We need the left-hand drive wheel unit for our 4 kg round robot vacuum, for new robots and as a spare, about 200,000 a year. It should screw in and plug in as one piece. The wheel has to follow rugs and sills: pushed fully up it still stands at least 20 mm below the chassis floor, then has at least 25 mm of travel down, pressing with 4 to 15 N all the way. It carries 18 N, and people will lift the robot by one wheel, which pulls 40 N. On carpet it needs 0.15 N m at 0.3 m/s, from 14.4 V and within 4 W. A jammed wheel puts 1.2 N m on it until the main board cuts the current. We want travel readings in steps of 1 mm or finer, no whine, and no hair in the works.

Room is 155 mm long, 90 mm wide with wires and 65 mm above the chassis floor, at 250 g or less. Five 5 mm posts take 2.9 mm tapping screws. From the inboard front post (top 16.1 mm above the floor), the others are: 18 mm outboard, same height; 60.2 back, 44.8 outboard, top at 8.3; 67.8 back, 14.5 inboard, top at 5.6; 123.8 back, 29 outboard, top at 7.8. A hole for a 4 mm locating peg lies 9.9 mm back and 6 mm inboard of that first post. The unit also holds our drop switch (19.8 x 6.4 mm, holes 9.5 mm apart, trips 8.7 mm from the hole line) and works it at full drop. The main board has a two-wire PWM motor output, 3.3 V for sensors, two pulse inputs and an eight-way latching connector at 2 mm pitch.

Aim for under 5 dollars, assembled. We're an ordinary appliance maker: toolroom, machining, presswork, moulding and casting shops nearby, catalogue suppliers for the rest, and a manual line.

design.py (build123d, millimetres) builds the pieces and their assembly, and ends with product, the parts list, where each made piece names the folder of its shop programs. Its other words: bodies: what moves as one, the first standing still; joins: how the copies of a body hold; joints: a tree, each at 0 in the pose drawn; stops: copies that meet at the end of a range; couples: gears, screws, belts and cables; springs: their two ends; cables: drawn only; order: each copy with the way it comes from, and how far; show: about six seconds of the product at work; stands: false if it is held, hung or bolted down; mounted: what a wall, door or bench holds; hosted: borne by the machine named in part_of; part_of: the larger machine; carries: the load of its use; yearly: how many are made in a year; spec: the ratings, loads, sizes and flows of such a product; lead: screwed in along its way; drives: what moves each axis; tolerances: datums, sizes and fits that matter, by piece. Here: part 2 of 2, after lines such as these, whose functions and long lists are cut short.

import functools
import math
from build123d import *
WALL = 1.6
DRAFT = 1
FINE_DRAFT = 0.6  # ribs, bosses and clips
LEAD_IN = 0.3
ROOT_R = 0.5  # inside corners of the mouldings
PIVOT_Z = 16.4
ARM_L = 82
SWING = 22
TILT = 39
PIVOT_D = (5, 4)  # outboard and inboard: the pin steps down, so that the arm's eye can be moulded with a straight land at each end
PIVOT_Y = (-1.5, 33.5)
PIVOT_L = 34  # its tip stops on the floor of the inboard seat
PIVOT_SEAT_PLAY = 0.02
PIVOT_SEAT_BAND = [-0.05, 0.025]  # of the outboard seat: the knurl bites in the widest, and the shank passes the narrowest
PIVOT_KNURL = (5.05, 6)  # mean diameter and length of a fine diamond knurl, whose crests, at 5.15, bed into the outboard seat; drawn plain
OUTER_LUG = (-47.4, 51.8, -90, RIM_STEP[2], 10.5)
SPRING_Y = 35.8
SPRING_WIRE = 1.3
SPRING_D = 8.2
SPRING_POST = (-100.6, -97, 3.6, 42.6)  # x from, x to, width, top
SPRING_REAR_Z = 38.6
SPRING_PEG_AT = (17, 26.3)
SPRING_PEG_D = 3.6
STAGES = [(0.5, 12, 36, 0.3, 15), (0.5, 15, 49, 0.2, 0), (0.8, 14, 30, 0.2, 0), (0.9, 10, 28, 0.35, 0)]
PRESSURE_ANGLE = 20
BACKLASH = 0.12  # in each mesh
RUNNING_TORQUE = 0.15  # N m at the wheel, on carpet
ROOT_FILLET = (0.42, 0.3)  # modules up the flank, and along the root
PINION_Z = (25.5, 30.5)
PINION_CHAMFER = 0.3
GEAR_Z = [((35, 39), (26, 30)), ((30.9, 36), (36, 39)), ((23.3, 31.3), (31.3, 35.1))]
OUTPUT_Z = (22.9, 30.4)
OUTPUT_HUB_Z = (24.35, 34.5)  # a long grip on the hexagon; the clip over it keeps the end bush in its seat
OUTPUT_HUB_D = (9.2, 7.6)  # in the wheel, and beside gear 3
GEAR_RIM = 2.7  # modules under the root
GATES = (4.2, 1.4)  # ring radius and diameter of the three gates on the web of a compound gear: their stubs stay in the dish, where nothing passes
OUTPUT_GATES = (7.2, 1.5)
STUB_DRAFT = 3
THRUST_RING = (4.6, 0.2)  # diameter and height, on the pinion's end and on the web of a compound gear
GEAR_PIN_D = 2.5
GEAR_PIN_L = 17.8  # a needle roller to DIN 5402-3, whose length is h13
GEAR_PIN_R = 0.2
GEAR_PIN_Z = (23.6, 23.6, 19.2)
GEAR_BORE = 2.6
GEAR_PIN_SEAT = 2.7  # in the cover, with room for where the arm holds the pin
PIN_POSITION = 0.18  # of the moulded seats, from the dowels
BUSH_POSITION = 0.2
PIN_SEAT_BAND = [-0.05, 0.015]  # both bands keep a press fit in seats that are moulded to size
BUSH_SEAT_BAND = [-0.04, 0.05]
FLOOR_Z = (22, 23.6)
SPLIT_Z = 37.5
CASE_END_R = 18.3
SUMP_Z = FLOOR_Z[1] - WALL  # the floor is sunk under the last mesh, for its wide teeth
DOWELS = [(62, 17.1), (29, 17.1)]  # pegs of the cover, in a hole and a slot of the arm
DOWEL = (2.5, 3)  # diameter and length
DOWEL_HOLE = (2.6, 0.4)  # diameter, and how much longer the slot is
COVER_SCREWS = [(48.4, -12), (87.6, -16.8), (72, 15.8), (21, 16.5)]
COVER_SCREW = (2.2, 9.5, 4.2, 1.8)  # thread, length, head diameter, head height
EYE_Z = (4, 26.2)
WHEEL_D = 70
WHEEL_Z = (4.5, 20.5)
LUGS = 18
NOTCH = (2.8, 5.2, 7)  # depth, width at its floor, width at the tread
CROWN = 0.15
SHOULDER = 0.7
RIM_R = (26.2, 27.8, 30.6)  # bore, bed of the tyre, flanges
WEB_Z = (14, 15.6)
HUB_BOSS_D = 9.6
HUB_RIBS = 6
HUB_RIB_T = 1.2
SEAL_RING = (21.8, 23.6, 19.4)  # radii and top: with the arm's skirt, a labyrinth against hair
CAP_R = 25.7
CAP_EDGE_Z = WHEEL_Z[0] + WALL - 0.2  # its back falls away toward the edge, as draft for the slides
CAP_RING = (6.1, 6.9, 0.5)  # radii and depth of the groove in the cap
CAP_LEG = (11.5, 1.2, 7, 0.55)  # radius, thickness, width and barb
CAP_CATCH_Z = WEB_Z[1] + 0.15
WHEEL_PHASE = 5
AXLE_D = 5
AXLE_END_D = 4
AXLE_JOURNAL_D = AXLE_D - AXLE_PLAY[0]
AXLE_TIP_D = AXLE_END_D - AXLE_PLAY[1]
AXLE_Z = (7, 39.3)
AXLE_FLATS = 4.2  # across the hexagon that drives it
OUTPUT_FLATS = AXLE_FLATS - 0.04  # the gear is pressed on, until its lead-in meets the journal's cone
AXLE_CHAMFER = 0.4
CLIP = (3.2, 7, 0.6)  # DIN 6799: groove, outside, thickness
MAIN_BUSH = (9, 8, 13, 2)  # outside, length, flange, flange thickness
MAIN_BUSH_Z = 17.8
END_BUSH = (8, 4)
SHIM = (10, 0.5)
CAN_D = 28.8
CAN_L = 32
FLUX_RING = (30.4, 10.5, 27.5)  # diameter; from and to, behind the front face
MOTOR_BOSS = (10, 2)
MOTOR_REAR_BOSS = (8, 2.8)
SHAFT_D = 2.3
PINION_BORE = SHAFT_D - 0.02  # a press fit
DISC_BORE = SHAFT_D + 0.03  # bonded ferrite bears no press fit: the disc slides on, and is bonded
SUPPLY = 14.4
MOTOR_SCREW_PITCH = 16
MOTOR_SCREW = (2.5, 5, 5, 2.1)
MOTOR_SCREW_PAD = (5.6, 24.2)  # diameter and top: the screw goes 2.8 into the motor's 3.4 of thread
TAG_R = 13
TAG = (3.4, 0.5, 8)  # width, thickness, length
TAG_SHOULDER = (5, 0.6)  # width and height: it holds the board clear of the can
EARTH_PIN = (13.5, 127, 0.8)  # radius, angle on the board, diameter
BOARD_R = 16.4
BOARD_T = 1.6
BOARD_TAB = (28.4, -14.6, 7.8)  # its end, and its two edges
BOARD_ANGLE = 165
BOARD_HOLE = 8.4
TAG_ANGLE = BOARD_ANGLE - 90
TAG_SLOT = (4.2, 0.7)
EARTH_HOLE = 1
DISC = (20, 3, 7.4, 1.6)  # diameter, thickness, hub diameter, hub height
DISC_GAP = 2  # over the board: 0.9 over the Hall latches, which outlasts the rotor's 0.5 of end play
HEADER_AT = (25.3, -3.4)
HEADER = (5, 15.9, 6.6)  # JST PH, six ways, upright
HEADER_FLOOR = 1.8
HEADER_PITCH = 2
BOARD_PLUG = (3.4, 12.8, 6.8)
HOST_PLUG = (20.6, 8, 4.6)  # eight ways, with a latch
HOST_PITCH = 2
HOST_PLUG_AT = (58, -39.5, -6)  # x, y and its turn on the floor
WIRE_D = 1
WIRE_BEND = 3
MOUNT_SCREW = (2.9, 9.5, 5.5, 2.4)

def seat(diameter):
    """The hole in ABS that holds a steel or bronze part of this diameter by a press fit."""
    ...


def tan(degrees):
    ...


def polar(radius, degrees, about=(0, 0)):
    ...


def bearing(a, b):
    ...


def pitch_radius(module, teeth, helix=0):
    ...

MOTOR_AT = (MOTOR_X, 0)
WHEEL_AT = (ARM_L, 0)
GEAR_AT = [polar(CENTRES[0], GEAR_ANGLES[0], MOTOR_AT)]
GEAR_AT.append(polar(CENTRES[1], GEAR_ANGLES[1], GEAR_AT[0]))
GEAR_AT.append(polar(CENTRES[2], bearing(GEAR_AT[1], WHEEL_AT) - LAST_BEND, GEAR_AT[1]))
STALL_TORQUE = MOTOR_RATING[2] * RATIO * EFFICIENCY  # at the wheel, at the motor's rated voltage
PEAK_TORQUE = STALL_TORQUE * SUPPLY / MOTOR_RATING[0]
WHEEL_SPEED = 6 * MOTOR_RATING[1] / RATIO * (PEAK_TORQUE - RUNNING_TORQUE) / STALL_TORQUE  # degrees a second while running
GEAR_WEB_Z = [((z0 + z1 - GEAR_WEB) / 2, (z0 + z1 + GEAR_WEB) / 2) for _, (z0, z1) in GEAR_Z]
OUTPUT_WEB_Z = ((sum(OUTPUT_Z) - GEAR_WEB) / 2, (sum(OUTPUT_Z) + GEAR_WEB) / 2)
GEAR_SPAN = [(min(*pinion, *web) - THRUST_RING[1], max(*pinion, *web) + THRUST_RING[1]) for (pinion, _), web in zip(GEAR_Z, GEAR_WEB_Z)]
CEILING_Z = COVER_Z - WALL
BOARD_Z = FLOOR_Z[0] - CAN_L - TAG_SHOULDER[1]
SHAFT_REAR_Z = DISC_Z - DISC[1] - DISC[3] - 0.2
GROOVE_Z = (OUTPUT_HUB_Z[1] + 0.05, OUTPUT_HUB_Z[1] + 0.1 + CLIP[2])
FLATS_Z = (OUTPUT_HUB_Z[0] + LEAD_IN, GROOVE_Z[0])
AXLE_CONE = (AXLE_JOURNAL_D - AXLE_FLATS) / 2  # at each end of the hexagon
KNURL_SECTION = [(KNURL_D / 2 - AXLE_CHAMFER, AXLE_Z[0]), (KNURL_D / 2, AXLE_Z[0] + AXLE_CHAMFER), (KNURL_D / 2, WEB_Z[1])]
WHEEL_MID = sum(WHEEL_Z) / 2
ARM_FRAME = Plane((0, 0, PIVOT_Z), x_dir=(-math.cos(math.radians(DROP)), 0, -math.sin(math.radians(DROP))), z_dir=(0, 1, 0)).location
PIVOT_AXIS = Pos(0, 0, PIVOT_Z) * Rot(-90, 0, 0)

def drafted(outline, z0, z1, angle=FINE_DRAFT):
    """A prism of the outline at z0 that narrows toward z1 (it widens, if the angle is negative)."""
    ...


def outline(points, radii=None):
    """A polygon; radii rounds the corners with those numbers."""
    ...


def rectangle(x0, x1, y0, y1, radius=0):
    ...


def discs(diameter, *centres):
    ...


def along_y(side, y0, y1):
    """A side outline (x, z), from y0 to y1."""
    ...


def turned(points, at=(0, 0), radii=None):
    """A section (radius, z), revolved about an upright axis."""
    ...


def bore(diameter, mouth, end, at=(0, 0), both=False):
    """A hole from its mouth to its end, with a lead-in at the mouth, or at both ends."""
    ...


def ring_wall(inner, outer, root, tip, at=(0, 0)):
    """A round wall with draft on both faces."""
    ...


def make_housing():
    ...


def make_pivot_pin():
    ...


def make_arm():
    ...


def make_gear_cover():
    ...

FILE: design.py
# Gears

def gear_radii(module, teeth, shift, helix=0):
    """Root, pitch and tip radius."""
    r = pitch_radius(module, teeth, helix)
    return r - module * (1.25 - shift), r, r + module * (1 + shift)


def gear_outline(module, teeth, shift, helix=0):
    """Involute teeth with rounded roots, the first on +x."""
    root, pitch, tip = gear_radii(module, teeth, shift, helix)
    pressure = math.atan(tan(PRESSURE_ANGLE) / math.cos(math.radians(helix)))
    base = pitch * math.cos(pressure)
    involute = lambda angle: math.tan(angle) - angle
    at_base = (math.pi / 2 + 2 * shift * tan(PRESSURE_ANGLE)) / teeth - BACKLASH / (4 * pitch) + involute(pressure)
    half = lambda r: math.degrees(at_base - involute(math.acos(min(base / r, 1))))
    low, blend = root + ROOT_FILLET[0] * module, math.degrees(ROOT_FILLET[1] * module / root)
    start = max(base, low)
    radii = [start + (tip - start) * k for k in (0, 0.15, 0.4, 0.7, 1)]
    edges = []
    for k in range(teeth):
        middle, step = 360 * k / teeth, 360 / teeth
        for way in (-1, 1):
            flank = [polar(r, middle + way * half(r)) for r in radii]
            toe = polar(low, middle + way * half(low))
            edges.append(Edge.make_spline([Vector(p) for p in flank]))
            edges.append(Edge.make_bezier(toe, polar(root, middle + way * half(root)), polar(root, middle + way * (half(root) + blend))))
            if start > low:
                edges.append(Edge.make_line(toe, flank[0]))
        edges.append(Edge.make_three_point_arc(*(polar(tip, middle + way * half(tip)) for way in (-1, 0, 1))))
        edges.append(Edge.make_three_point_arc(*(polar(root, middle + angle) for angle in (half(root) + blend, step / 2, step - half(root) - blend))))
    return Face(Wire(edges))


def twist(module, teeth, helix, length):
    """Degrees by which helical teeth turn over that length."""
    return math.degrees(length * tan(helix) / pitch_radius(module, teeth, helix))


def toothed(module, teeth, shift, helix, z0, z1):
    face = Pos(0, 0, z0) * gear_outline(module, teeth, shift, helix)
    if helix:
        return Solid.extrude_linear_with_rotation(face, (0, 0, z0), (0, 0, z1 - z0), twist(module, teeth, helix, z1 - z0))
    return Solid.extrude(face, (0, 0, z1 - z0))


def pinion_of(stage):
    module, teeth, _, shift, helix = STAGES[stage]
    return module, teeth, shift, helix


def wheel_of(stage):
    module, _, teeth, shift, helix = STAGES[stage]
    return module, teeth, -shift, -helix


def rim_radius(stage):
    """Inside the rim of that stage's wheel."""
    return gear_radii(*wheel_of(stage))[0] - GEAR_RIM * STAGES[stage][0]


def web_recess(inner, outer, face, web):
    """From a wheel's face down to its web: a ring groove round a hub, or a dish if inner is 0."""
    corners = [(inner, face), (outer, face), (outer - 0.2, web), (inner + 0.2 if inner else 0, web)]
    return turned(corners, radii=dict.fromkeys((2, 3) if inner else (2,), ROOT_R))


def gate_stubs(gates, web, face):
    ring, diameter = gates
    return drafted(discs(diameter, *[polar(ring, turn) for turn in (0, 120, 240)]), web, face, STUB_DRAFT)


@functools.cache
def compound_gear(number, blank=False):
    """The wheel of one stage with the pinion of the next; blank leaves the wheel's teeth uncut."""
    pinion_z, wheel_z = GEAR_Z[number]
    tip = gear_radii(*wheel_of(number))[2]
    with BuildPart() as gear:
        if blank:
            with BuildSketch(Plane.XY.offset(wheel_z[0])):
                Circle(tip)
            extrude(amount=wheel_z[1] - wheel_z[0])
        else:
            add(toothed(*wheel_of(number), *wheel_z))
        hub = gear_radii(*pinion_of(number + 1))[2] + 0.2
        hubs = (0, hub) if pinion_z[0] > wheel_z[0] else (hub, 0)
        add([web_recess(inner, rim_radius(number), face, web) for inner, face, web in zip(hubs, wheel_z, GEAR_WEB_Z[number])], mode=Mode.SUBTRACT)
        free = hubs.index(0)
        add(gate_stubs(GATES, GEAR_WEB_Z[number][free], wheel_z[free]))
        if pinion_z[0] > wheel_z[1]:
            add(drafted(discs(2 * hub, (0, 0)), wheel_z[1], pinion_z[0], DRAFT))
        add(toothed(*pinion_of(number + 1), *pinion_z))
        with BuildSketch(Plane.XY.offset(GEAR_SPAN[number][0])):
            Circle(THRUST_RING[0] / 2)
        extrude(amount=GEAR_SPAN[number][1] - GEAR_SPAN[number][0])
        add(bore(GEAR_BORE, *GEAR_SPAN[number], both=True), mode=Mode.SUBTRACT)
    return gear.part


def make_first_gear():
    return compound_gear(0)


def make_second_gear():
    return compound_gear(1)


def make_third_gear():
    return compound_gear(2)


@functools.cache
def make_output_gear():
    (low, top), hub, mouth = OUTPUT_HUB_Z, OUTPUT_HUB_D[0] / 2, AXLE_JOURNAL_D / 2 + LEAD_IN
    with BuildPart() as gear:
        add(toothed(*wheel_of(3), *OUTPUT_Z))
        add([web_recess(hub, rim_radius(3), face, web) for face, web in zip(OUTPUT_Z, OUTPUT_WEB_Z)], mode=Mode.SUBTRACT)
        with Locations((0, 0, low)):
            Cylinder(hub + 1, low - OUTPUT_Z[0], align=(Align.CENTER, Align.CENTER, Align.MAX), mode=Mode.SUBTRACT)
        add(drafted(discs(OUTPUT_HUB_D[1], (0, 0)), OUTPUT_Z[1], top))
        add(gate_stubs(OUTPUT_GATES, OUTPUT_WEB_Z[0], OUTPUT_Z[0]))
        with BuildSketch(Plane.XY.offset(low)):
            RegularPolygon(OUTPUT_FLATS / 2, 6, major_radius=False)
        extrude(amount=top - low, mode=Mode.SUBTRACT)
        add(turned([(0, low), (mouth, low), (0, low + mouth)]), mode=Mode.SUBTRACT)
    return gear.part


@functools.cache
def make_pinion():
    with BuildPart() as pinion:
        add(toothed(*pinion_of(0), *PINION_Z))
        tip, c = gear_radii(*pinion_of(0))[2], PINION_CHAMFER
        add([turned([(tip - 2 * c, z - way * c), (tip + c, z - way * c), (tip + c, z + 2 * way * c)]) for z, way in zip(PINION_Z, (1, -1))], mode=Mode.SUBTRACT)
        add(bore(PINION_BORE, PINION_Z[0], PINION_Z[1]), mode=Mode.SUBTRACT)
    return pinion.part


# Wheel

def hub_windows():
    r, t, width, barb = CAP_LEG
    return [rectangle(*sorted((way * (r - 1), way * (r + t + 0.05))), -width / 2 - 0.3, width / 2 + 0.3) for way in (-1, 1)]


def tyre_bed():
    """The channel between the rim's flanges, which the tyre fills."""
    (z0, z1), (_, bed, flange) = WHEEL_Z, RIM_R
    return [(flange, z0 + 1.3), (bed, z0 + 1.8), (bed, z1 - 1.8), (flange, z1 - 1.3)]


def tyre_keys():
    """Two ribs across the channel, which the tyre's torque bears on."""
    (z0, z1), (_, bed, flange) = WHEEL_Z, RIM_R
    keys = [outline([(way * (bed - 0.5), -0.9), (way * (flange - 1), -0.7), (way * (flange - 1), 0.7), (way * (bed - 0.5), 0.9)]) for way in (-1, 1)]
    return [Solid.extrude(Pos(0, 0, z0 + 1) * key.face(), (0, 0, z1 - z0 - 2)) for key in keys]


@functools.cache
def make_hub():
    (z0, z1), (inner, _, flange), (web0, web1) = WHEEL_Z, RIM_R, WEB_Z
    with BuildPart() as hub:
        add(turned([(0, AXLE_Z[0]), (HUB_BOSS_D / 2 - 0.5, AXLE_Z[0]), (HUB_BOSS_D / 2 - 0.1, AXLE_Z[0] + 0.4), (HUB_BOSS_D / 2, web0), (inner, web0), (inner + 0.2, z0), (flange, z0),
                    *tyre_bed(), (flange, z1), (inner + 0.1, z1), (inner, web1), (0, web1)], radii=dict.fromkeys((3, 4, 8, 9, 13), ROOT_R)))
        add(ring_wall(SEAL_RING[0], SEAL_RING[1], web1, SEAL_RING[2]))
        add(tyre_keys())
        # spokes, on which the cap rests
        for k in range(HUB_RIBS):
            spoke = Rot(0, 0, 30 + 360 * k / HUB_RIBS) * rectangle(HUB_BOSS_D / 2 - 0.5, inner + 0.6, -HUB_RIB_T / 2, HUB_RIB_T / 2)
            add(drafted(spoke, web0, z0 + WALL) - drafted(discs(HUB_BOSS_D + 4.4, (0, 0)), z0, AXLE_Z[0] + 2.4, 5))
        for opening in hub_windows():
            add(drafted(opening, web1, web0, -FINE_DRAFT), mode=Mode.SUBTRACT)
        # moulded round the axle's knurl
        add(turned([(0, AXLE_Z[0]), *KNURL_SECTION, (0, web1)]), mode=Mode.SUBTRACT)
    return hub.part


def tread_notches():
    """Two rows of notches, half a pitch apart."""
    depth, narrow, wide = NOTCH
    r = WHEEL_D / 2
    notch = outline([(r - depth, -narrow / 2), (r + 1, -wide / 2 - (wide - narrow) / 2 / depth), (r + 1, wide / 2 + (wide - narrow) / 2 / depth), (r - depth, narrow / 2)])
    rows = [drafted(notch, z, WHEEL_MID, DRAFT).solid() for z in WHEEL_Z]
    return [Rot(0, 0, 360 * (k + shift) / LUGS) * row for row, shift in zip(rows, (0.5, 0)) for k in range(LUGS)]


@functools.cache
def make_tyre():
    (z0, z1), r, edge = WHEEL_Z, WHEEL_D / 2, WHEEL_D / 2 - CROWN
    with BuildPart() as tyre:
        add(turned([(RIM_R[2], z0), (edge - SHOULDER, z0), (edge, z0 + SHOULDER), (r, WHEEL_MID), (edge, z1 - SHOULDER), (edge - SHOULDER, z1), (RIM_R[2], z1), *tyre_bed()[::-1]]))
        add(tread_notches(), mode=Mode.SUBTRACT)
        add(tyre_keys(), mode=Mode.SUBTRACT)
    return tyre.part


@functools.cache
def make_hub_cap():
    z0, back = WHEEL_Z[0], WHEEL_Z[0] + WALL
    r, t, width, barb = CAP_LEG
    inner, outer, depth = CAP_RING
    catch = CAP_CATCH_Z
    leg = outline([(r - 0.2, back), (r + t, back), (r + t, catch), (r + t + barb, catch), (r + t + barb, catch + 0.4), (r + 0.7, catch + 2), (r + 0.1, catch + 2)])
    with BuildPart() as cap:
        add(turned([(0, z0), (inner, z0), (inner + 0.1, z0 + depth), (outer - 0.1, z0 + depth), (outer, z0), (CAP_R - 0.4, z0), (CAP_R, z0 + 0.4), (CAP_R, CAP_EDGE_Z), (r + t, back), (0, back)]))
        # a ring that centres the cap on the hub's boss, and two snap legs
        add(ring_wall(HUB_BOSS_D / 2 + 0.05, HUB_BOSS_D / 2 + 1.3, back, AXLE_Z[0] + 2))
        for turn in (0, 180):
            add(Rot(0, 0, turn) * (along_y(leg, -width, width) & drafted(rectangle(0, 20, -width / 2, width / 2), back, catch + 3)))
    return cap.part


@functools.cache
def make_axle():
    z0, z1 = AXLE_Z
    journal, tip, groove = AXLE_JOURNAL_D / 2, AXLE_TIP_D / 2, CLIP[0] / 2
    with BuildPart() as axle:
        with BuildSketch(Plane.XY.offset(FLATS_Z[0])):
            RegularPolygon(AXLE_FLATS / 2, 6, major_radius=False)
        extrude(amount=FLATS_Z[1] - FLATS_Z[0])
        add(turned([(0, FLATS_Z[0]), (journal, FLATS_Z[0]), (journal, FLATS_Z[1] - AXLE_CONE - 0.05), (journal - AXLE_CONE - 0.05, FLATS_Z[1]), (0, FLATS_Z[1])]), mode=Mode.INTERSECT)
        add(turned([(0, z0), *KNURL_SECTION, (journal, WEB_Z[1]), (journal, FLATS_Z[0]), (groove, FLATS_Z[0] + journal - groove),
                    (groove, GROOVE_Z[1]), (tip, GROOVE_Z[1]), (tip, z1 - AXLE_CHAMFER), (tip - AXLE_CHAMFER, z1), (0, z1)]))
    return axle.part


# Encoder board

def board_outline():
    end, low, high = BOARD_TAB
    with BuildSketch() as sketch:
        Circle(BOARD_R)
        add(rectangle(-BOARD_R - 1, BOARD_R + 1, low, BOARD_R + 1), mode=Mode.INTERSECT)
        add(rectangle(0, end, low, high))
        fillet([v for v in sketch.vertices() if v.X > 10], 1)
    return sketch.sketch


def make_encoder_board():
    with BuildPart() as board:
        with BuildSketch():
            add(board_outline())
            Circle(BOARD_HOLE / 2, mode=Mode.SUBTRACT)
            with PolarLocations(TAG_R, 2, TAG_ANGLE):
                SlotOverall(*TAG_SLOT, rotation=90, mode=Mode.SUBTRACT)
            with Locations(polar(*EARTH_PIN[:2])):
                Circle(EARTH_HOLE / 2, mode=Mode.SUBTRACT)
        extrude(amount=BOARD_T)
    return board.part


# Spring

SPRING_SEATS = ((ARM_FRAME * Pos(*SPRING_PEG_AT, SPRING_Y)).position, Vector(SPRING_POST[0], SPRING_Y, SPRING_REAR_Z))
SPRING_WAY = (SPRING_SEATS[1] - SPRING_SEATS[0]).normalized()
SPRING_STAND = (SPRING_D / 2 - SPRING_WIRE) - math.sqrt((SPRING_D / 2 - SPRING_WIRE) ** 2 - (SPRING_POST[2] / 2) ** 2)  # the rear loop bears on the post's corners
SPRING_ENDS = (SPRING_SEATS[0] - (SPRING_PEG_D + SPRING_WIRE) / 2 * SPRING_WAY, SPRING_SEATS[1] + (SPRING_STAND + SPRING_WIRE / 2) * SPRING_WAY)
SPRING_L = round((SPRING_ENDS[1] - SPRING_ENDS[0]).length, 1)


def make_spring():
    """The coils as a tube, with a loop at each end: upright round the arm's peg, and level round the post. It ends at the wire's centre"""
    r, reach = SPRING_D / 2, SPRING_D - SPRING_WIRE
    with BuildPart() as spring:
        with BuildSketch(Plane.XY.offset(reach)):
            Circle(r)
            Circle(r - SPRING_WIRE, mode=Mode.SUBTRACT)
        extrude(amount=SPRING_L - 2 * reach)
        for end in (Plane.XZ, Plane((0, 0, SPRING_L), x_dir=(0, 1, 0), z_dir=(-1, 0, 0))):
            with BuildSketch(end):
                with Locations((0, SPRING_D - SPRING_WIRE / 2)):
                    SlotOverall(2 * SPRING_D, SPRING_D - 0.2, rotation=90)
                    SlotOverall(2 * (SPRING_D - SPRING_WIRE), SPRING_D - 2 * SPRING_WIRE + 0.1, rotation=90, mode=Mode.SUBTRACT)
                add(rectangle(-r, r, 0, reach + 0.5), mode=Mode.INTERSECT)
            extrude(amount=SPRING_WIRE / 2, both=True)
    return spring.part


# Bought parts

def make_motor_can():
    r, (ring, ring_from, ring_to) = CAN_D / 2, FLUX_RING
    shaft = SHAFT_D / 2 + 0.02
    with BuildPart() as can:
        add(turned([(shaft, MOTOR_BOSS[1]), (MOTOR_BOSS[0] / 2 - 0.4, MOTOR_BOSS[1]), (MOTOR_BOSS[0] / 2, MOTOR_BOSS[1] - 0.4), (MOTOR_BOSS[0] / 2, 0), (r - 0.8, 0), (r, -0.8),
                    (r, -ring_from), (ring / 2, -ring_from), (ring / 2, -ring_to), (r, -ring_to), (r, 0.4 - CAN_L), (r - 0.4, -CAN_L), (MOTOR_REAR_BOSS[0] / 2, -CAN_L),
                    (MOTOR_REAR_BOSS[0] / 2, -CAN_L - MOTOR_REAR_BOSS[1]), (shaft, -CAN_L - MOTOR_REAR_BOSS[1]),
                    # inside: rear bush, brush room, magnets, front bush
                    (shaft, 1.5 - CAN_L), (r - 1.6, 1.5 - CAN_L), (r - 1.6, -23), (9.3, -23), (9.3, -6), (r - 0.8, -6), (r - 0.8, -3.4), (shaft, -3.4)]))
        with Locations((0, 0, -CAN_L)):
            with PolarLocations(r, 4, 25):
                Box(0.8, 3, 1.4, align=(Align.CENTER, Align.CENTER, Align.MIN), mode=Mode.SUBTRACT)  # crimps of the end cap
        with Locations((-MOTOR_SCREW_PITCH / 2, 0, 0), (MOTOR_SCREW_PITCH / 2, 0, 0)):
            Hole(MOTOR_SCREW[0] / 2, 3.4)
        with Locations((*polar(EARTH_PIN[0], TAG_ANGLE - EARTH_PIN[1]), -CAN_L)):
            Cylinder(EARTH_PIN[2] / 2, TAG_SHOULDER[1] + BOARD_T + 1, align=(Align.CENTER, Align.CENTER, Align.MAX))
    return can.part


def make_motor_rotor():
    r, front, rear = SHAFT_D / 2, PINION_Z[1] - FLOOR_Z[0], SHAFT_REAR_Z - FLOOR_Z[0]
    with BuildPart() as rotor:
        # shaft, thrust collar, windings, five-pole stack and commutator
        add(turned([(0, front), (r - 0.2, front), (r, front - 0.2), (r, -3.5), (2.2, -3.5), (2.2, -4.5), (7, -4.5), (7, -7.5), (8.9, -7.5), (8.9, -21.5), (7, -21.5), (7, -24.5),
                    (2.8, -24.5), (2.8, 1.7 - CAN_L), (r, 1.7 - CAN_L), (r, rear + 0.2), (r - 0.2, rear), (0, rear)]))
        with BuildSketch(Plane.XY.offset(-7.5)):
            with PolarLocations(8.5, 5):
                Rectangle(2.6, 1.6)
        extrude(amount=-14, mode=Mode.SUBTRACT)
    return rotor.part


def make_motor_tag():
    width, thick, length = TAG
    with BuildPart() as tag:
        with BuildSketch(Plane.YZ):
            add(outline([(-width / 2, 0), (-width / 2, -length), (width / 2, -length), (width / 2, 0)], {1: 1, 2: 1}))
            Rectangle(*TAG_SHOULDER, align=(Align.CENTER, Align.MAX))
            with Locations((0, 2 - length)):
                Circle(0.75, mode=Mode.SUBTRACT)
        extrude(amount=thick / 2, both=True)
    return tag.part


def make_encoder_disc():
    d, t, hub, high = DISC
    with BuildPart() as disc:
        add(turned([(0, 0), (d / 2, 0), (d / 2, t - 0.3), (d / 2 - 0.3, t), (hub / 2, t), (hub / 2 - 0.2, t + high), (0, t + high)]))
        add(bore(DISC_BORE, 0, t + high), mode=Mode.SUBTRACT)
        with Locations((0, 0, t)):
            with PolarLocations(6.6, 3, 5):
                Hole(1, 0.4)
    return disc.part


def make_header():
    depth, width, high = HEADER
    with BuildPart() as header:
        Box(depth, width, high, align=(Align.CENTER, Align.CENTER, Align.MIN))
        with Locations((0, 0, HEADER_FLOOR)):
            Box(BOARD_PLUG[0], BOARD_PLUG[1], high, align=(Align.CENTER, Align.CENTER, Align.MIN), mode=Mode.SUBTRACT)
            with Locations((depth / 2, 0, 0)):
                Box(depth / 2, 8.2, high, align=(Align.CENTER, Align.CENTER, Align.MIN), mode=Mode.SUBTRACT)  # keyway
        with Locations((0, width / 2, 0), (0, -width / 2, 0)):
            Box(1.8, 0.8, high - 2, align=(Align.CENTER, Align.CENTER, Align.MIN), mode=Mode.SUBTRACT)  # seats of the anchor tabs
        with Locations((-depth / 2, 0, 0)):
            with GridLocations(0, HEADER_PITCH, 1, 6):
                Box(2, 0.6, 0.4, align=(Align.MAX, Align.CENTER, Align.MIN))  # solder tails
    return header.part


def make_board_plug():
    depth, width, high = BOARD_PLUG
    with BuildPart() as plug:
        Box(depth + 0.03, width, high, align=(Align.CENTER, Align.CENTER, Align.MIN))
        with Locations((0, 0, high)):
            Box(depth + 1.1, width + 1, 1.4, align=(Align.CENTER, Align.CENTER, Align.MAX))
        with Locations((depth / 2, 0, 0)):
            Box(0.55, 8, high, align=(Align.MIN, Align.CENTER, Align.MIN))  # key
        with Locations((0, 0, high)):
            with GridLocations(0, HEADER_PITCH, 1, 6):
                Hole(WIRE_D / 2 + 0.05, 2.5)
    return plug.part


def make_host_plug():
    width, length, high = HOST_PLUG
    with BuildPart() as plug:
        Box(width, length, high, align=(Align.CENTER, Align.CENTER, Align.MIN))
        with BuildSketch(Plane.XY.offset(high)):
            add(rectangle(-width / 2 + 3.2, width / 2 - 3.2, -length / 2, length / 2))
        extrude(amount=-1, mode=Mode.SUBTRACT)
        with BuildSketch(Plane.XY.offset(high - 1)):  # latch
            add(rectangle(-width / 2 + 3.8, width / 2 - 3.8, 1.2, length / 2))
            add(rectangle(-1.2, 1.2, -length / 2 + 0.6, 1.2))
        extrude(amount=1.8)
        for way, size in ((1, WIRE_D + 0.3), (-1, 0.9)):  # wire and pin openings
            with Locations(*[((k - 3.5) * HOST_PITCH, way * length / 2, high / 2 - 0.5) for k in range(8)]):
                Box(size, 5, size, mode=Mode.SUBTRACT)
    return plug.part


def cross_head_screw(d, length, head, high, point):
    with BuildPart() as screw:
        add(turned([(0, -length), (d / 2 - min(point, 0.4 * d), -length), (d / 2, point - length), (d / 2, 0), (head / 2, 0), (head / 2, high), (0, high)]))
        fillet(screw.edges().group_by(Axis.Z)[-1], 0.45 * high)
        slot = outline([(-0.3 * head, high), (-0.08 * head, 0.25 * high), (0.08 * head, 0.25 * high), (0.3 * head, high)])
        add([Rot(0, 0, turn) * along_y(slot, -0.07 * head, 0.07 * head) for turn in (0, 90)], mode=Mode.SUBTRACT)
    return screw.part


def make_cover_screw():
    return cross_head_screw(*COVER_SCREW, point=1.8)


def make_mounting_screw():
    return cross_head_screw(*MOUNT_SCREW, point=2.3)


def make_motor_screw():
    return cross_head_screw(*MOTOR_SCREW, point=0.3)


def make_gear_pin():
    with BuildPart() as pin:
        Cylinder(GEAR_PIN_D / 2, GEAR_PIN_L, align=(Align.CENTER, Align.CENTER, Align.MIN))
        fillet(pin.edges().filter_by(GeomType.CIRCLE), GEAR_PIN_R)
    return pin.part


def make_main_bush():
    outside, length, flange, thick = MAIN_BUSH
    with BuildPart() as bush:
        with Locations((0, 0, thick - length)):
            Cylinder(outside / 2, length, align=(Align.CENTER, Align.CENTER, Align.MIN))
        Cylinder(flange / 2, thick, align=(Align.CENTER, Align.CENTER, Align.MIN))
        Cylinder(AXLE_D / 2, 3 * length, mode=Mode.SUBTRACT)
        rims = bush.edges().filter_by(GeomType.CIRCLE).group_by(Axis.Z)
        chamfer(rims[0] + rims[-1], 0.3)
    return bush.part


def make_end_bush():
    with BuildPart() as bush:
        Cylinder(END_BUSH[0] / 2, END_BUSH[1], align=(Align.CENTER, Align.CENTER, Align.MIN))
        Hole(AXLE_END_D / 2)
        chamfer(bush.edges().filter_by(GeomType.CIRCLE), 0.2)
    return bush.part


def make_thrust_washer():
    with BuildPart() as washer:
        Cylinder(SHIM[0] / 2, SHIM[1], align=(Align.CENTER, Align.CENTER, Align.MIN))
        Hole(AXLE_D / 2 + 0.03)
    return washer.part


def make_axle_clip():
    groove, outside, thick = CLIP
    with BuildPart() as clip:
        with BuildSketch():
            Circle(outside / 2)
            Circle(groove / 2, mode=Mode.SUBTRACT)
            add(rectangle(0, outside, -0.42 * groove, 0.42 * groove), mode=Mode.SUBTRACT)
        extrude(amount=thick)
    return clip.part


# Places

def gear_turns():
    """The turn of the pinion, of the three compound gears and of the output gear at which all teeth mesh."""
    axes, turns = [MOTOR_AT, *GEAR_AT, WHEEL_AT], [0]
    for stage in (3, 2, 1, 0):
        _, pinion, wheel, _, _ = STAGES[stage]
        line = bearing(axes[stage + 1], axes[stage])
        turns.insert(0, line + 180 + 180 / pinion - (turns[0] - line) * wheel / pinion)
    module, pinion, _, _, helix = STAGES[0]
    turns[0] -= twist(module, pinion, helix, GEAR_Z[0][1][0] - PINION_Z[0])
    return turns


TYRE_LOW = (Rot(0, TILT, 0) * ARM_FRAME * Pos(*WHEEL_AT, 0)).position.Z - WHEEL_D / 2
HOUSING = Pos(0, 0, -TYRE_LOW) * Rot(0, TILT, 0)
ARM = HOUSING * ARM_FRAME
WHEEL = ARM * Pos(*WHEEL_AT, 0)
MOTOR = ARM * Pos(*MOTOR_AT, FLOOR_Z[0]) * Rot(0, 0, 90)
BOARD = ARM * Pos(*MOTOR_AT, BOARD_Z) * Rot(0, 0, BOARD_ANGLE) * Rot(180, 0, 0)
PLUG = BOARD * Pos(*HEADER_AT, BOARD_T + HEADER_FLOOR)
HOST = Pos(*HOST_PLUG_AT[:2], 0) * Rot(0, 0, HOST_PLUG_AT[2])
SPRING = HOUSING * Plane(SPRING_ENDS[0], x_dir=SPRING_WAY.cross(Vector(0, 1, 0)), z_dir=SPRING_WAY).location
TURNS = gear_turns()

if __name__ == "__main__":
    gear_pin, cover_screw, motor_screw, tag = make_gear_pin(), make_cover_screw(), make_motor_screw(), make_motor_tag()
    assembly = Compound(children=[
        HOUSING * make_housing(),  # Housing-1
        HOUSING * PIVOT_AXIS * Pos(0, 0, PIVOT_Y[1] - PIVOT_L) * make_pivot_pin(),  # Pivot pin-1
        HOUSING * Pos(*OUTER_LUG[:2], OUTER_LUG[4]) * make_mounting_screw(),  # Mounting screw-1
        SPRING * make_spring(),  # Spring-1
        ARM * make_arm(),  # Arm-1
        ARM * make_gear_cover(),  # Gear cover-1
        *[ARM * Pos(*at, SPLIT_Z + WALL) * cover_screw for at in COVER_SCREWS],  # Cover screw
        *[ARM * Pos(*at, z) * gear_pin for at, z in zip(GEAR_AT, GEAR_PIN_Z)],  # Gear pin
        ARM * Pos(*MOTOR_AT, 0) * Rot(0, 0, TURNS[0]) * make_pinion(),  # Pinion-1
        ARM * Pos(*GEAR_AT[0], 0) * Rot(0, 0, TURNS[1]) * make_first_gear(),  # First gear-1
        ARM * Pos(*GEAR_AT[1], 0) * Rot(0, 0, TURNS[2]) * make_second_gear(),  # Second gear-1
        ARM * Pos(*GEAR_AT[2], 0) * Rot(0, 0, TURNS[3]) * make_third_gear(),  # Third gear-1
        WHEEL * make_output_gear(),  # Output gear-1
        WHEEL * make_axle(),  # Axle-1
        WHEEL * Pos(0, 0, MAIN_BUSH_Z) * Rot(180, 0, 0) * make_main_bush(),  # Main bush-1
        WHEEL * Pos(0, 0, CEILING_Z - END_BUSH[1]) * make_end_bush(),  # End bush-1
        WHEEL * Pos(0, 0, OUTPUT_HUB_Z[0] - SHIM[1]) * make_thrust_washer(),  # Thrust washer-1
        WHEEL * Pos(0, 0, GROOVE_Z[0]) * make_axle_clip(),  # Axle clip-1
        WHEEL * Rot(0, 0, WHEEL_PHASE) * make_hub(),  # Hub-1
        WHEEL * Rot(0, 0, WHEEL_PHASE) * make_tyre(),  # Tyre-1
        WHEEL * Rot(0, 0, WHEEL_PHASE) * make_hub_cap(),  # Hub cap-1
        MOTOR * make_motor_can(),  # Motor can-1
        MOTOR * make_motor_rotor(),  # Motor rotor-1
        *[MOTOR * Pos(way * TAG_R, 0, -CAN_L) * tag for way in (1, -1)],  # Motor tag
        *[MOTOR * Pos(way * MOTOR_SCREW_PITCH / 2, 0, MOTOR_SCREW_PAD[1] - FLOOR_Z[0]) * motor_screw for way in (1, -1)],  # Motor screw
        BOARD * make_encoder_board(),  # Encoder board-1
        BOARD * Pos(0, 0, BOARD_T + DISC_GAP) * make_encoder_disc(),  # Encoder disc-1
        BOARD * Pos(*HEADER_AT, BOARD_T) * make_header(),  # Header-1
        PLUG * make_board_plug(),  # Board plug-1
        HOST * make_host_plug(),  # Host plug-1
    ])


def point(frame, *at):
    return [round(v, 3) for v in (frame * Pos(*at)).position]


def way(frame, *direction):
    return [round(v, 4) for v in (frame * Pos(*direction)).position - frame.position]


def hinge(name, on, moves, at, **more):
    return {"name": name, "type": "hinge", "on": on, "moves": moves, "at": point(ARM, *at), "axis": OUTBOARD, **more}


def seat_at(at, z, diameter, position=PIN_POSITION, **more):
    return {"at": point(Pos(*at), 0, 0, z), "d": diameter, "position": position, **more}


def datums(dowel):
    """The joint face of arm and cover, and the sides of the two dowels or of their holes."""
    return [[ARM_L, CASE_END_R - 0.4, SPLIT_Z], *[[x, y + dowel / 2, SPLIT_Z - 0.7] for x, y in DOWELS]]


def moulded(folder, material, finish):
    return {"folder": folder, "material": material, "finish": finish}


OUTBOARD, INBOARD = [0, 1, 0], [0, -1, 0]
BLACK = "#242426 plastic"
MOTOR_NAME = "brushed DC motor 28.8 x 32 with rear shaft and flux ring, 15 V, 6750 rpm, 29 mN m and 1.2 A at stall"
LEAD_NAME = "six-wire lead AWG 26, 90 mm"
ONTO_ARM = lambda *copies: {"put": list(copies), "from": OUTBOARD, "travel": 25}

# The wires in the order of the header's pins, and the ways of the first and the last: the others lie between them
WIRES = ["red", "black", "green", "white", "blue", "yellow"]
LEAD_WAY = [((19, -14, 23), (20, -14, 14), (0.3, 1, 0)), ((36, -2, 21), (36, -4, 15), (1, 0.1, 0)), ((59, -13, 12), (57, -15, 9), (0.5, -0.8, -0.45))]


def wire(pin, colour):
    start = (0, (2.5 - pin) * HEADER_PITCH, BOARD_PLUG[2])
    end = ((3.5 - pin) * HOST_PITCH, HOST_PLUG[1] / 2, HOST_PLUG[2] / 2 - 0.5)
    between = lambda first, last: [round(a + (b - a) * pin / (len(WIRES) - 1), 2) for a, b in zip(first, last)]
    return {"d": WIRE_D, "finish": f"{colour} plastic", "through": [
        ["arm", point(PLUG, *start), INBOARD],
        ["arm", point(PLUG, WIRE_BEND, start[1], start[2] + WIRE_BEND), way(PLUG, 1, 0, 0)],
        *[[body, between(first, last), list(heading)] for body, (first, last, heading) in zip(("arm", "frame", "frame"), LEAD_WAY)],
        ["frame", point(HOST, *end), way(HOST, 0, -1, 0)]]}


product = {
    "name": "Robot vacuum drive wheel module, left",
    "yearly": 200000,
    "part_of": "robot vacuum",
    "stands": False,
    "mounted": ["Housing-1"],
    "pieces": {
        "Housing": moulded("housing", "ABS", BLACK),
        "Arm": moulded("arm", "ABS", BLACK),
        "Gear cover": moulded("gear_cover", "ABS", BLACK),
        "Hub": moulded("hub", "ABS", BLACK),
        "Hub cap": moulded("hub_cap", "ABS", BLACK),
        "Tyre": moulded("tyre", "TPE", "#2c2c2e rubber"),
        "First gear": moulded("first_gear", "acetal (POM)", "white plastic"),
        "Second gear": moulded("second_gear", "PA6-GF30", "#efe9d8 plastic"),
        "Third gear": moulded("third_gear", "acetal (POM)", "white plastic"),
        "Output gear": moulded("output_gear", "PA6-GF30", "#efe9d8 plastic"),
        "Pinion": {"folder": "pinion", "material": "brass C360", "finish": "brass"},
        "Axle": {"folder": "axle", "material": "stainless steel 304", "finish": "steel"},
        "Pivot pin": {"folder": "pivot_pin", "material": "stainless steel 304", "finish": "steel"},
        "Spring": {"folder": "spring", "material": "spring steel", "finish": "blackened steel"},
        "Encoder board": {"folder": "encoder_board", "material": "FR4", "finish": "#1c7a4a plastic"},
        # One bought motor in three pieces: what stands, what turns, and its tags
        "Motor can": {"bought": MOTOR_NAME, "material": "steel", "finish": "#45484d steel", "grams": 46,
                      "threads": [{"male": False, "d": MOTOR_SCREW[0], "pitch": 0.45, "from": [x, 0, 0], "to": [x, 0, -3.4]} for x in (-MOTOR_SCREW_PITCH / 2, MOTOR_SCREW_PITCH / 2)]},
        "Motor rotor": {"bought": MOTOR_NAME, "material": "steel", "finish": "steel", "grams": 19},
        "Motor tag": {"bought": MOTOR_NAME, "material": "brass", "finish": "brass"},
        "Encoder disc": {"bought": "magnetic encoder disc 20 x 3, bonded ferrite, 14 poles, bore 2.3", "material": "bonded ferrite", "finish": "#4a4140 plastic", "grams": 3.5},
        "Header": {"bought": "JST PH header B6B-PH-SM4-TB, 6 ways, 2.0 mm", "material": "PA6", "finish": "#f3ead6 plastic", "grams": 0.5},
        "Board plug": {"bought": f"JST PH plug PHR-6 of a {LEAD_NAME}", "material": "PA6", "finish": "#f6f1e6 plastic", "grams": 0.8},
        "Host plug": {"bought": f"latching plug, 8 ways, 2.0 mm, of a {LEAD_NAME}", "material": "PA6", "finish": "#f6eedb plastic", "grams": 1.4},
        "Gear pin": {"bought": "needle roller 2.5 x 17.8, bearing steel, DIN 5402-3", "material": "hardened steel, 60 HRC", "finish": "ground steel", "grams": 0.7},
        "Main bush": {"bought": "flanged sintered bush 5 x 9 x 8, flange 13 x 2", "material": "sintered bronze SINT-A50, oil-soaked", "finish": "bronze, brass-coloured", "grams": 3.23},
        "End bush": {"bought": "sintered bronze bush 4 x 8 x 4", "material": "sintered bronze SINT-A50, oil-soaked", "finish": "bronze, brass-coloured", "grams": 1.0},
        "Thrust washer": {"bought": "shim ring 5 x 10 x 0.5, steel, DIN 988", "material": "steel strip, cold rolled", "finish": "steel", "grams": 0.23},
        "Axle clip": {"bought": "DIN6799 3.2"},
        "Cover screw": {"bought": "TAPPING 2.2x9.5", "finish": "blackened steel"},
        "Motor screw": {"bought": "ISO7045 M2.5x5"},  # with a nylon locking patch, drawn plain
        "Mounting screw": {"bought": "TAPPING 2.9x9.5", "finish": "zinc steel", "hosted": True},  # stands in its lug's clearance hole, for the chassis post
    },
    "bodies": {
        # The spring spans frame and arm, and the host plug hangs free on its lead until it is plugged in; both are listed with the frame
        "frame": ["Housing-1", "Pivot pin-1", "Mounting screw-1", "Spring-1", "Host plug-1"],
        "arm": ["Arm-1", "Gear cover-1", *[f"Cover screw-{k}" for k in (1, 2, 3, 4)], *[f"Gear pin-{k}" for k in (1, 2, 3)], "Main bush-1", "End bush-1",
                "Motor can-1", "Motor tag-1", "Motor tag-2", "Motor screw-1", "Motor screw-2", "Encoder board-1", "Header-1", "Board plug-1"],
        "wheel": ["Axle-1", "Hub-1", "Tyre-1", "Hub cap-1", "Output gear-1", "Thrust washer-1", "Axle clip-1"],
        "third gear": ["Third gear-1"],
        "second gear": ["Second gear-1"],
        "first gear": ["First gear-1"],
        "rotor": ["Motor rotor-1", "Pinion-1", "Encoder disc-1"],
    },
    "joins": [
        ["Pivot pin-1", "Housing-1", "press"],
        *[[f"Gear pin-{k}", "Arm-1", "press"] for k in (1, 2, 3)],
        ["Main bush-1", "Arm-1", "press"],
        ["End bush-1", "Gear cover-1", "press"],
        ["Hub-1", "Axle-1", "overmould"],
        ["Tyre-1", "Hub-1", "overmould"],
        ["Hub cap-1", "Hub-1", "snap"],
        ["Pinion-1", "Motor rotor-1", "press"],
        ["Output gear-1", "Axle-1", "press"],
        ["Encoder disc-1", "Motor rotor-1", "glue"],  # anaerobic retaining compound, cured against a gap gauge
        ["Encoder board-1", "Motor tag-1", "solder"],
        ["Encoder board-1", "Motor tag-2", "solder"],
        ["Encoder board-1", "Motor can-1", "solder"],  # the earth pin
        ["Header-1", "Encoder board-1", "solder"],
        ["Board plug-1", "Header-1", "press"],  # a friction lock that is unplugged by hand
    ],
    "joints": [
        hinge("swing", "frame", "arm", (0, 0, sum(EYE_Z) / 2), range=[0, SWING]),
        hinge("wheel", "arm", "wheel", (*WHEEL_AT, MAIN_BUSH_Z + 2)),
        *[hinge(name, "arm", name, (*at, sum(span) / 2)) for name, at, span in zip(("first gear", "second gear", "third gear"), GEAR_AT, GEAR_SPAN)],
        hinge("rotor", "arm", "rotor", (*MOTOR_AT, FLOOR_Z[0])),
    ],
    "stops": [{"joint": "swing", "at": at, "between": ["Arm-1", "Housing-1"]} for at in (0, SWING)],
    "couples": [{"follows": follows, "drive": drive, "ratio": -STAGES[stage][2] / STAGES[stage][1], "between": between} for stage, follows, drive, between in (
        (3, "third gear", "wheel", ["Third gear-1", "Output gear-1"]),
        (2, "second gear", "third gear", ["Second gear-1", "Third gear-1"]),
        (1, "first gear", "second gear", ["First gear-1", "Second gear-1"]),
        (0, "rotor", "first gear", ["Pinion-1", "First gear-1"]))],
    "drives": [{"joint": "wheel", "by": ["Motor can-1", "Motor rotor-1"], "rated": RUNNING_TORQUE, "peak": round(PEAK_TORQUE, 2), "speed": round(WHEEL_SPEED, -1)}],
    "springs": [{"copy": "Spring-1", "from": ["arm", point(HOUSING, *SPRING_ENDS[0])], "to": ["frame", point(HOUSING, *SPRING_ENDS[1])]}],
    # Supply, all from the host through the lead:
    #   motor rail, 14.4 V PWM from the host's H-bridge, 0.2 A running and 1.2 A at stall: red and black wires, header pins 1 and 2, motor tags
    #   sensor rail, 3.3 V, 10 mA: green (ground) and white (plus) wires, pins 3 and 4, both Hall latches
    #   encoder channels A and B, open drain with pull-ups on the board: blue and yellow wires, pins 5 and 6, to the host's counter inputs
    # There is no brake and no stop button: the host shorts the motor, and cuts it on overcurrent or when the wheel drops.
    "cables": [wire(pin, colour) for pin, colour in enumerate(WIRES)],
    "order": [
        {"group": "wheel", "steps": [
            {"put": ["Axle-1"]},
            {"put": ["Hub-1"], "from": INBOARD, "travel": 20},
            {"put": ["Tyre-1"], "from": INBOARD, "travel": 20},
            {"put": ["Hub cap-1"], "from": INBOARD, "travel": 20}]},
        {"group": "motor", "steps": [
            {"put": ["Motor can-1", "Motor rotor-1", "Motor tag-1", "Motor tag-2"]},
            {"put": ["Pinion-1"], "from": OUTBOARD, "travel": 10},
            {"put": ["Encoder board-1"], "from": INBOARD, "travel": 15},
            {"put": ["Header-1"], "from": INBOARD, "travel": 15},
            {"put": ["Encoder disc-1"], "from": INBOARD, "travel": 15}]},
        {"group": "cover", "steps": [
            {"put": ["Gear cover-1"]},
            {"put": ["End bush-1"], "from": INBOARD, "travel": 10}]},
        {"group": "drive", "steps": [
            {"put": ["Arm-1"]},
            {"put": ["Main bush-1"], "from": INBOARD, "travel": 25},
            ONTO_ARM("Gear pin-1", "Gear pin-2", "Gear pin-3"),
            {"put": ["@motor"], "from": INBOARD, "travel": 35},
            ONTO_ARM("Motor screw-1", "Motor screw-2"),
            {"put": ["@wheel"], "from": INBOARD, "travel": 40},
            ONTO_ARM("Thrust washer-1"),
            ONTO_ARM("Output gear-1"),
            {"put": ["Axle clip-1"], "path": [way(ARM, -7, 0, 0), [0, 20, 0]]},
            ONTO_ARM("Third gear-1"),
            {**ONTO_ARM("First gear-1"), "lead": -360 / twist(*STAGES[0][::2], 1), "at": point(ARM, *GEAR_AT[0], 0)},
            ONTO_ARM("Second gear-1"),
            ONTO_ARM("Spring-1"),
            # Teeth and pins get 0.7 g of plastic-safe grease before the cover goes on
            ONTO_ARM("@cover"),
            ONTO_ARM(*[f"Cover screw-{k}" for k in (1, 2, 3, 4)])]},
        {"put": ["Housing-1"]},
        # The spring goes in slack, shut in on its peg. With the module on its roof, its rear loop then lies in the rear window,
        # and once the pin is in it is drawn 10 mm back and over the post. It is drawn at its fitted length throughout
        {"put": ["@drive"], "from": way(HOUSING, 0, 0, -1), "travel": 70},
        {"put": ["Pivot pin-1"], "from": OUTBOARD, "travel": 45},
        {"put": ["Mounting screw-1"], "from": way(HOUSING, 0, 0, 1), "travel": 45},
        {"put": ["Board plug-1"], "from": INBOARD, "travel": 15},
        # Both plugs come crimped to the lead, so this one arrives with the last step
        {"put": ["Host plug-1"], "from": [0, 0, 1], "travel": 15},
    ],
    "show": [
        {"move": {"wheel": 240, "swing": SWING}, "seconds": 1.5},
        {"move": {"wheel": 600, "swing": 8}, "seconds": 1.5},
        {"move": {"wheel": 900, "swing": SWING - 2}, "seconds": 1.5},
        {"move": {"wheel": 720, "swing": 0}, "seconds": 1.5},
    ],
    "carries": [{"on": ["Tyre-1"], "newtons": 18, "way": way(HOUSING, 0, 0, 1)}],  # one wheel's share of a 4 kg robot
    "tolerances": {
        "Housing": {"features": [{"at": [0, PIVOT_Y[1] - PIVOT_KNURL[1] / 2, PIVOT_Z], "d": PIVOT_D[0] + PIVOT_SEAT_PLAY, "size": PIVOT_SEAT_BAND}]},
        "Arm": {"datums": datums(DOWEL_HOLE[0]),
                "features": [*[seat_at(at, z + 1, seat(GEAR_PIN_D), size=PIN_SEAT_BAND) for at, z in zip(GEAR_AT, GEAR_PIN_Z)],
                             seat_at(WHEEL_AT, SUMP_Z, seat(MAIN_BUSH[0]), BUSH_POSITION, size=BUSH_SEAT_BAND)]},
        "Gear cover": {"datums": datums(DOWEL[0]),
                       "features": [*[seat_at(at, z + GEAR_PIN_L - 0.5, GEAR_PIN_SEAT) for at, z in zip(GEAR_AT, GEAR_PIN_Z)],
                                    seat_at(WHEEL_AT, CEILING_Z - 1, seat(END_BUSH[0]), BUSH_POSITION, size=BUSH_SEAT_BAND)]}},
    "spec": {"grams": 205, "volts": SUPPLY, "watts": 4, "loads": [
        {"joint": "wheel", "newton_metres": round(STALL_TORQUE, 1)},
        {"on": "Tyre-1", "newtons": 40, "way": way(HOUSING, 0, 0, -1)}]},  # the robot lifted by one wheel, against the drop stop
}
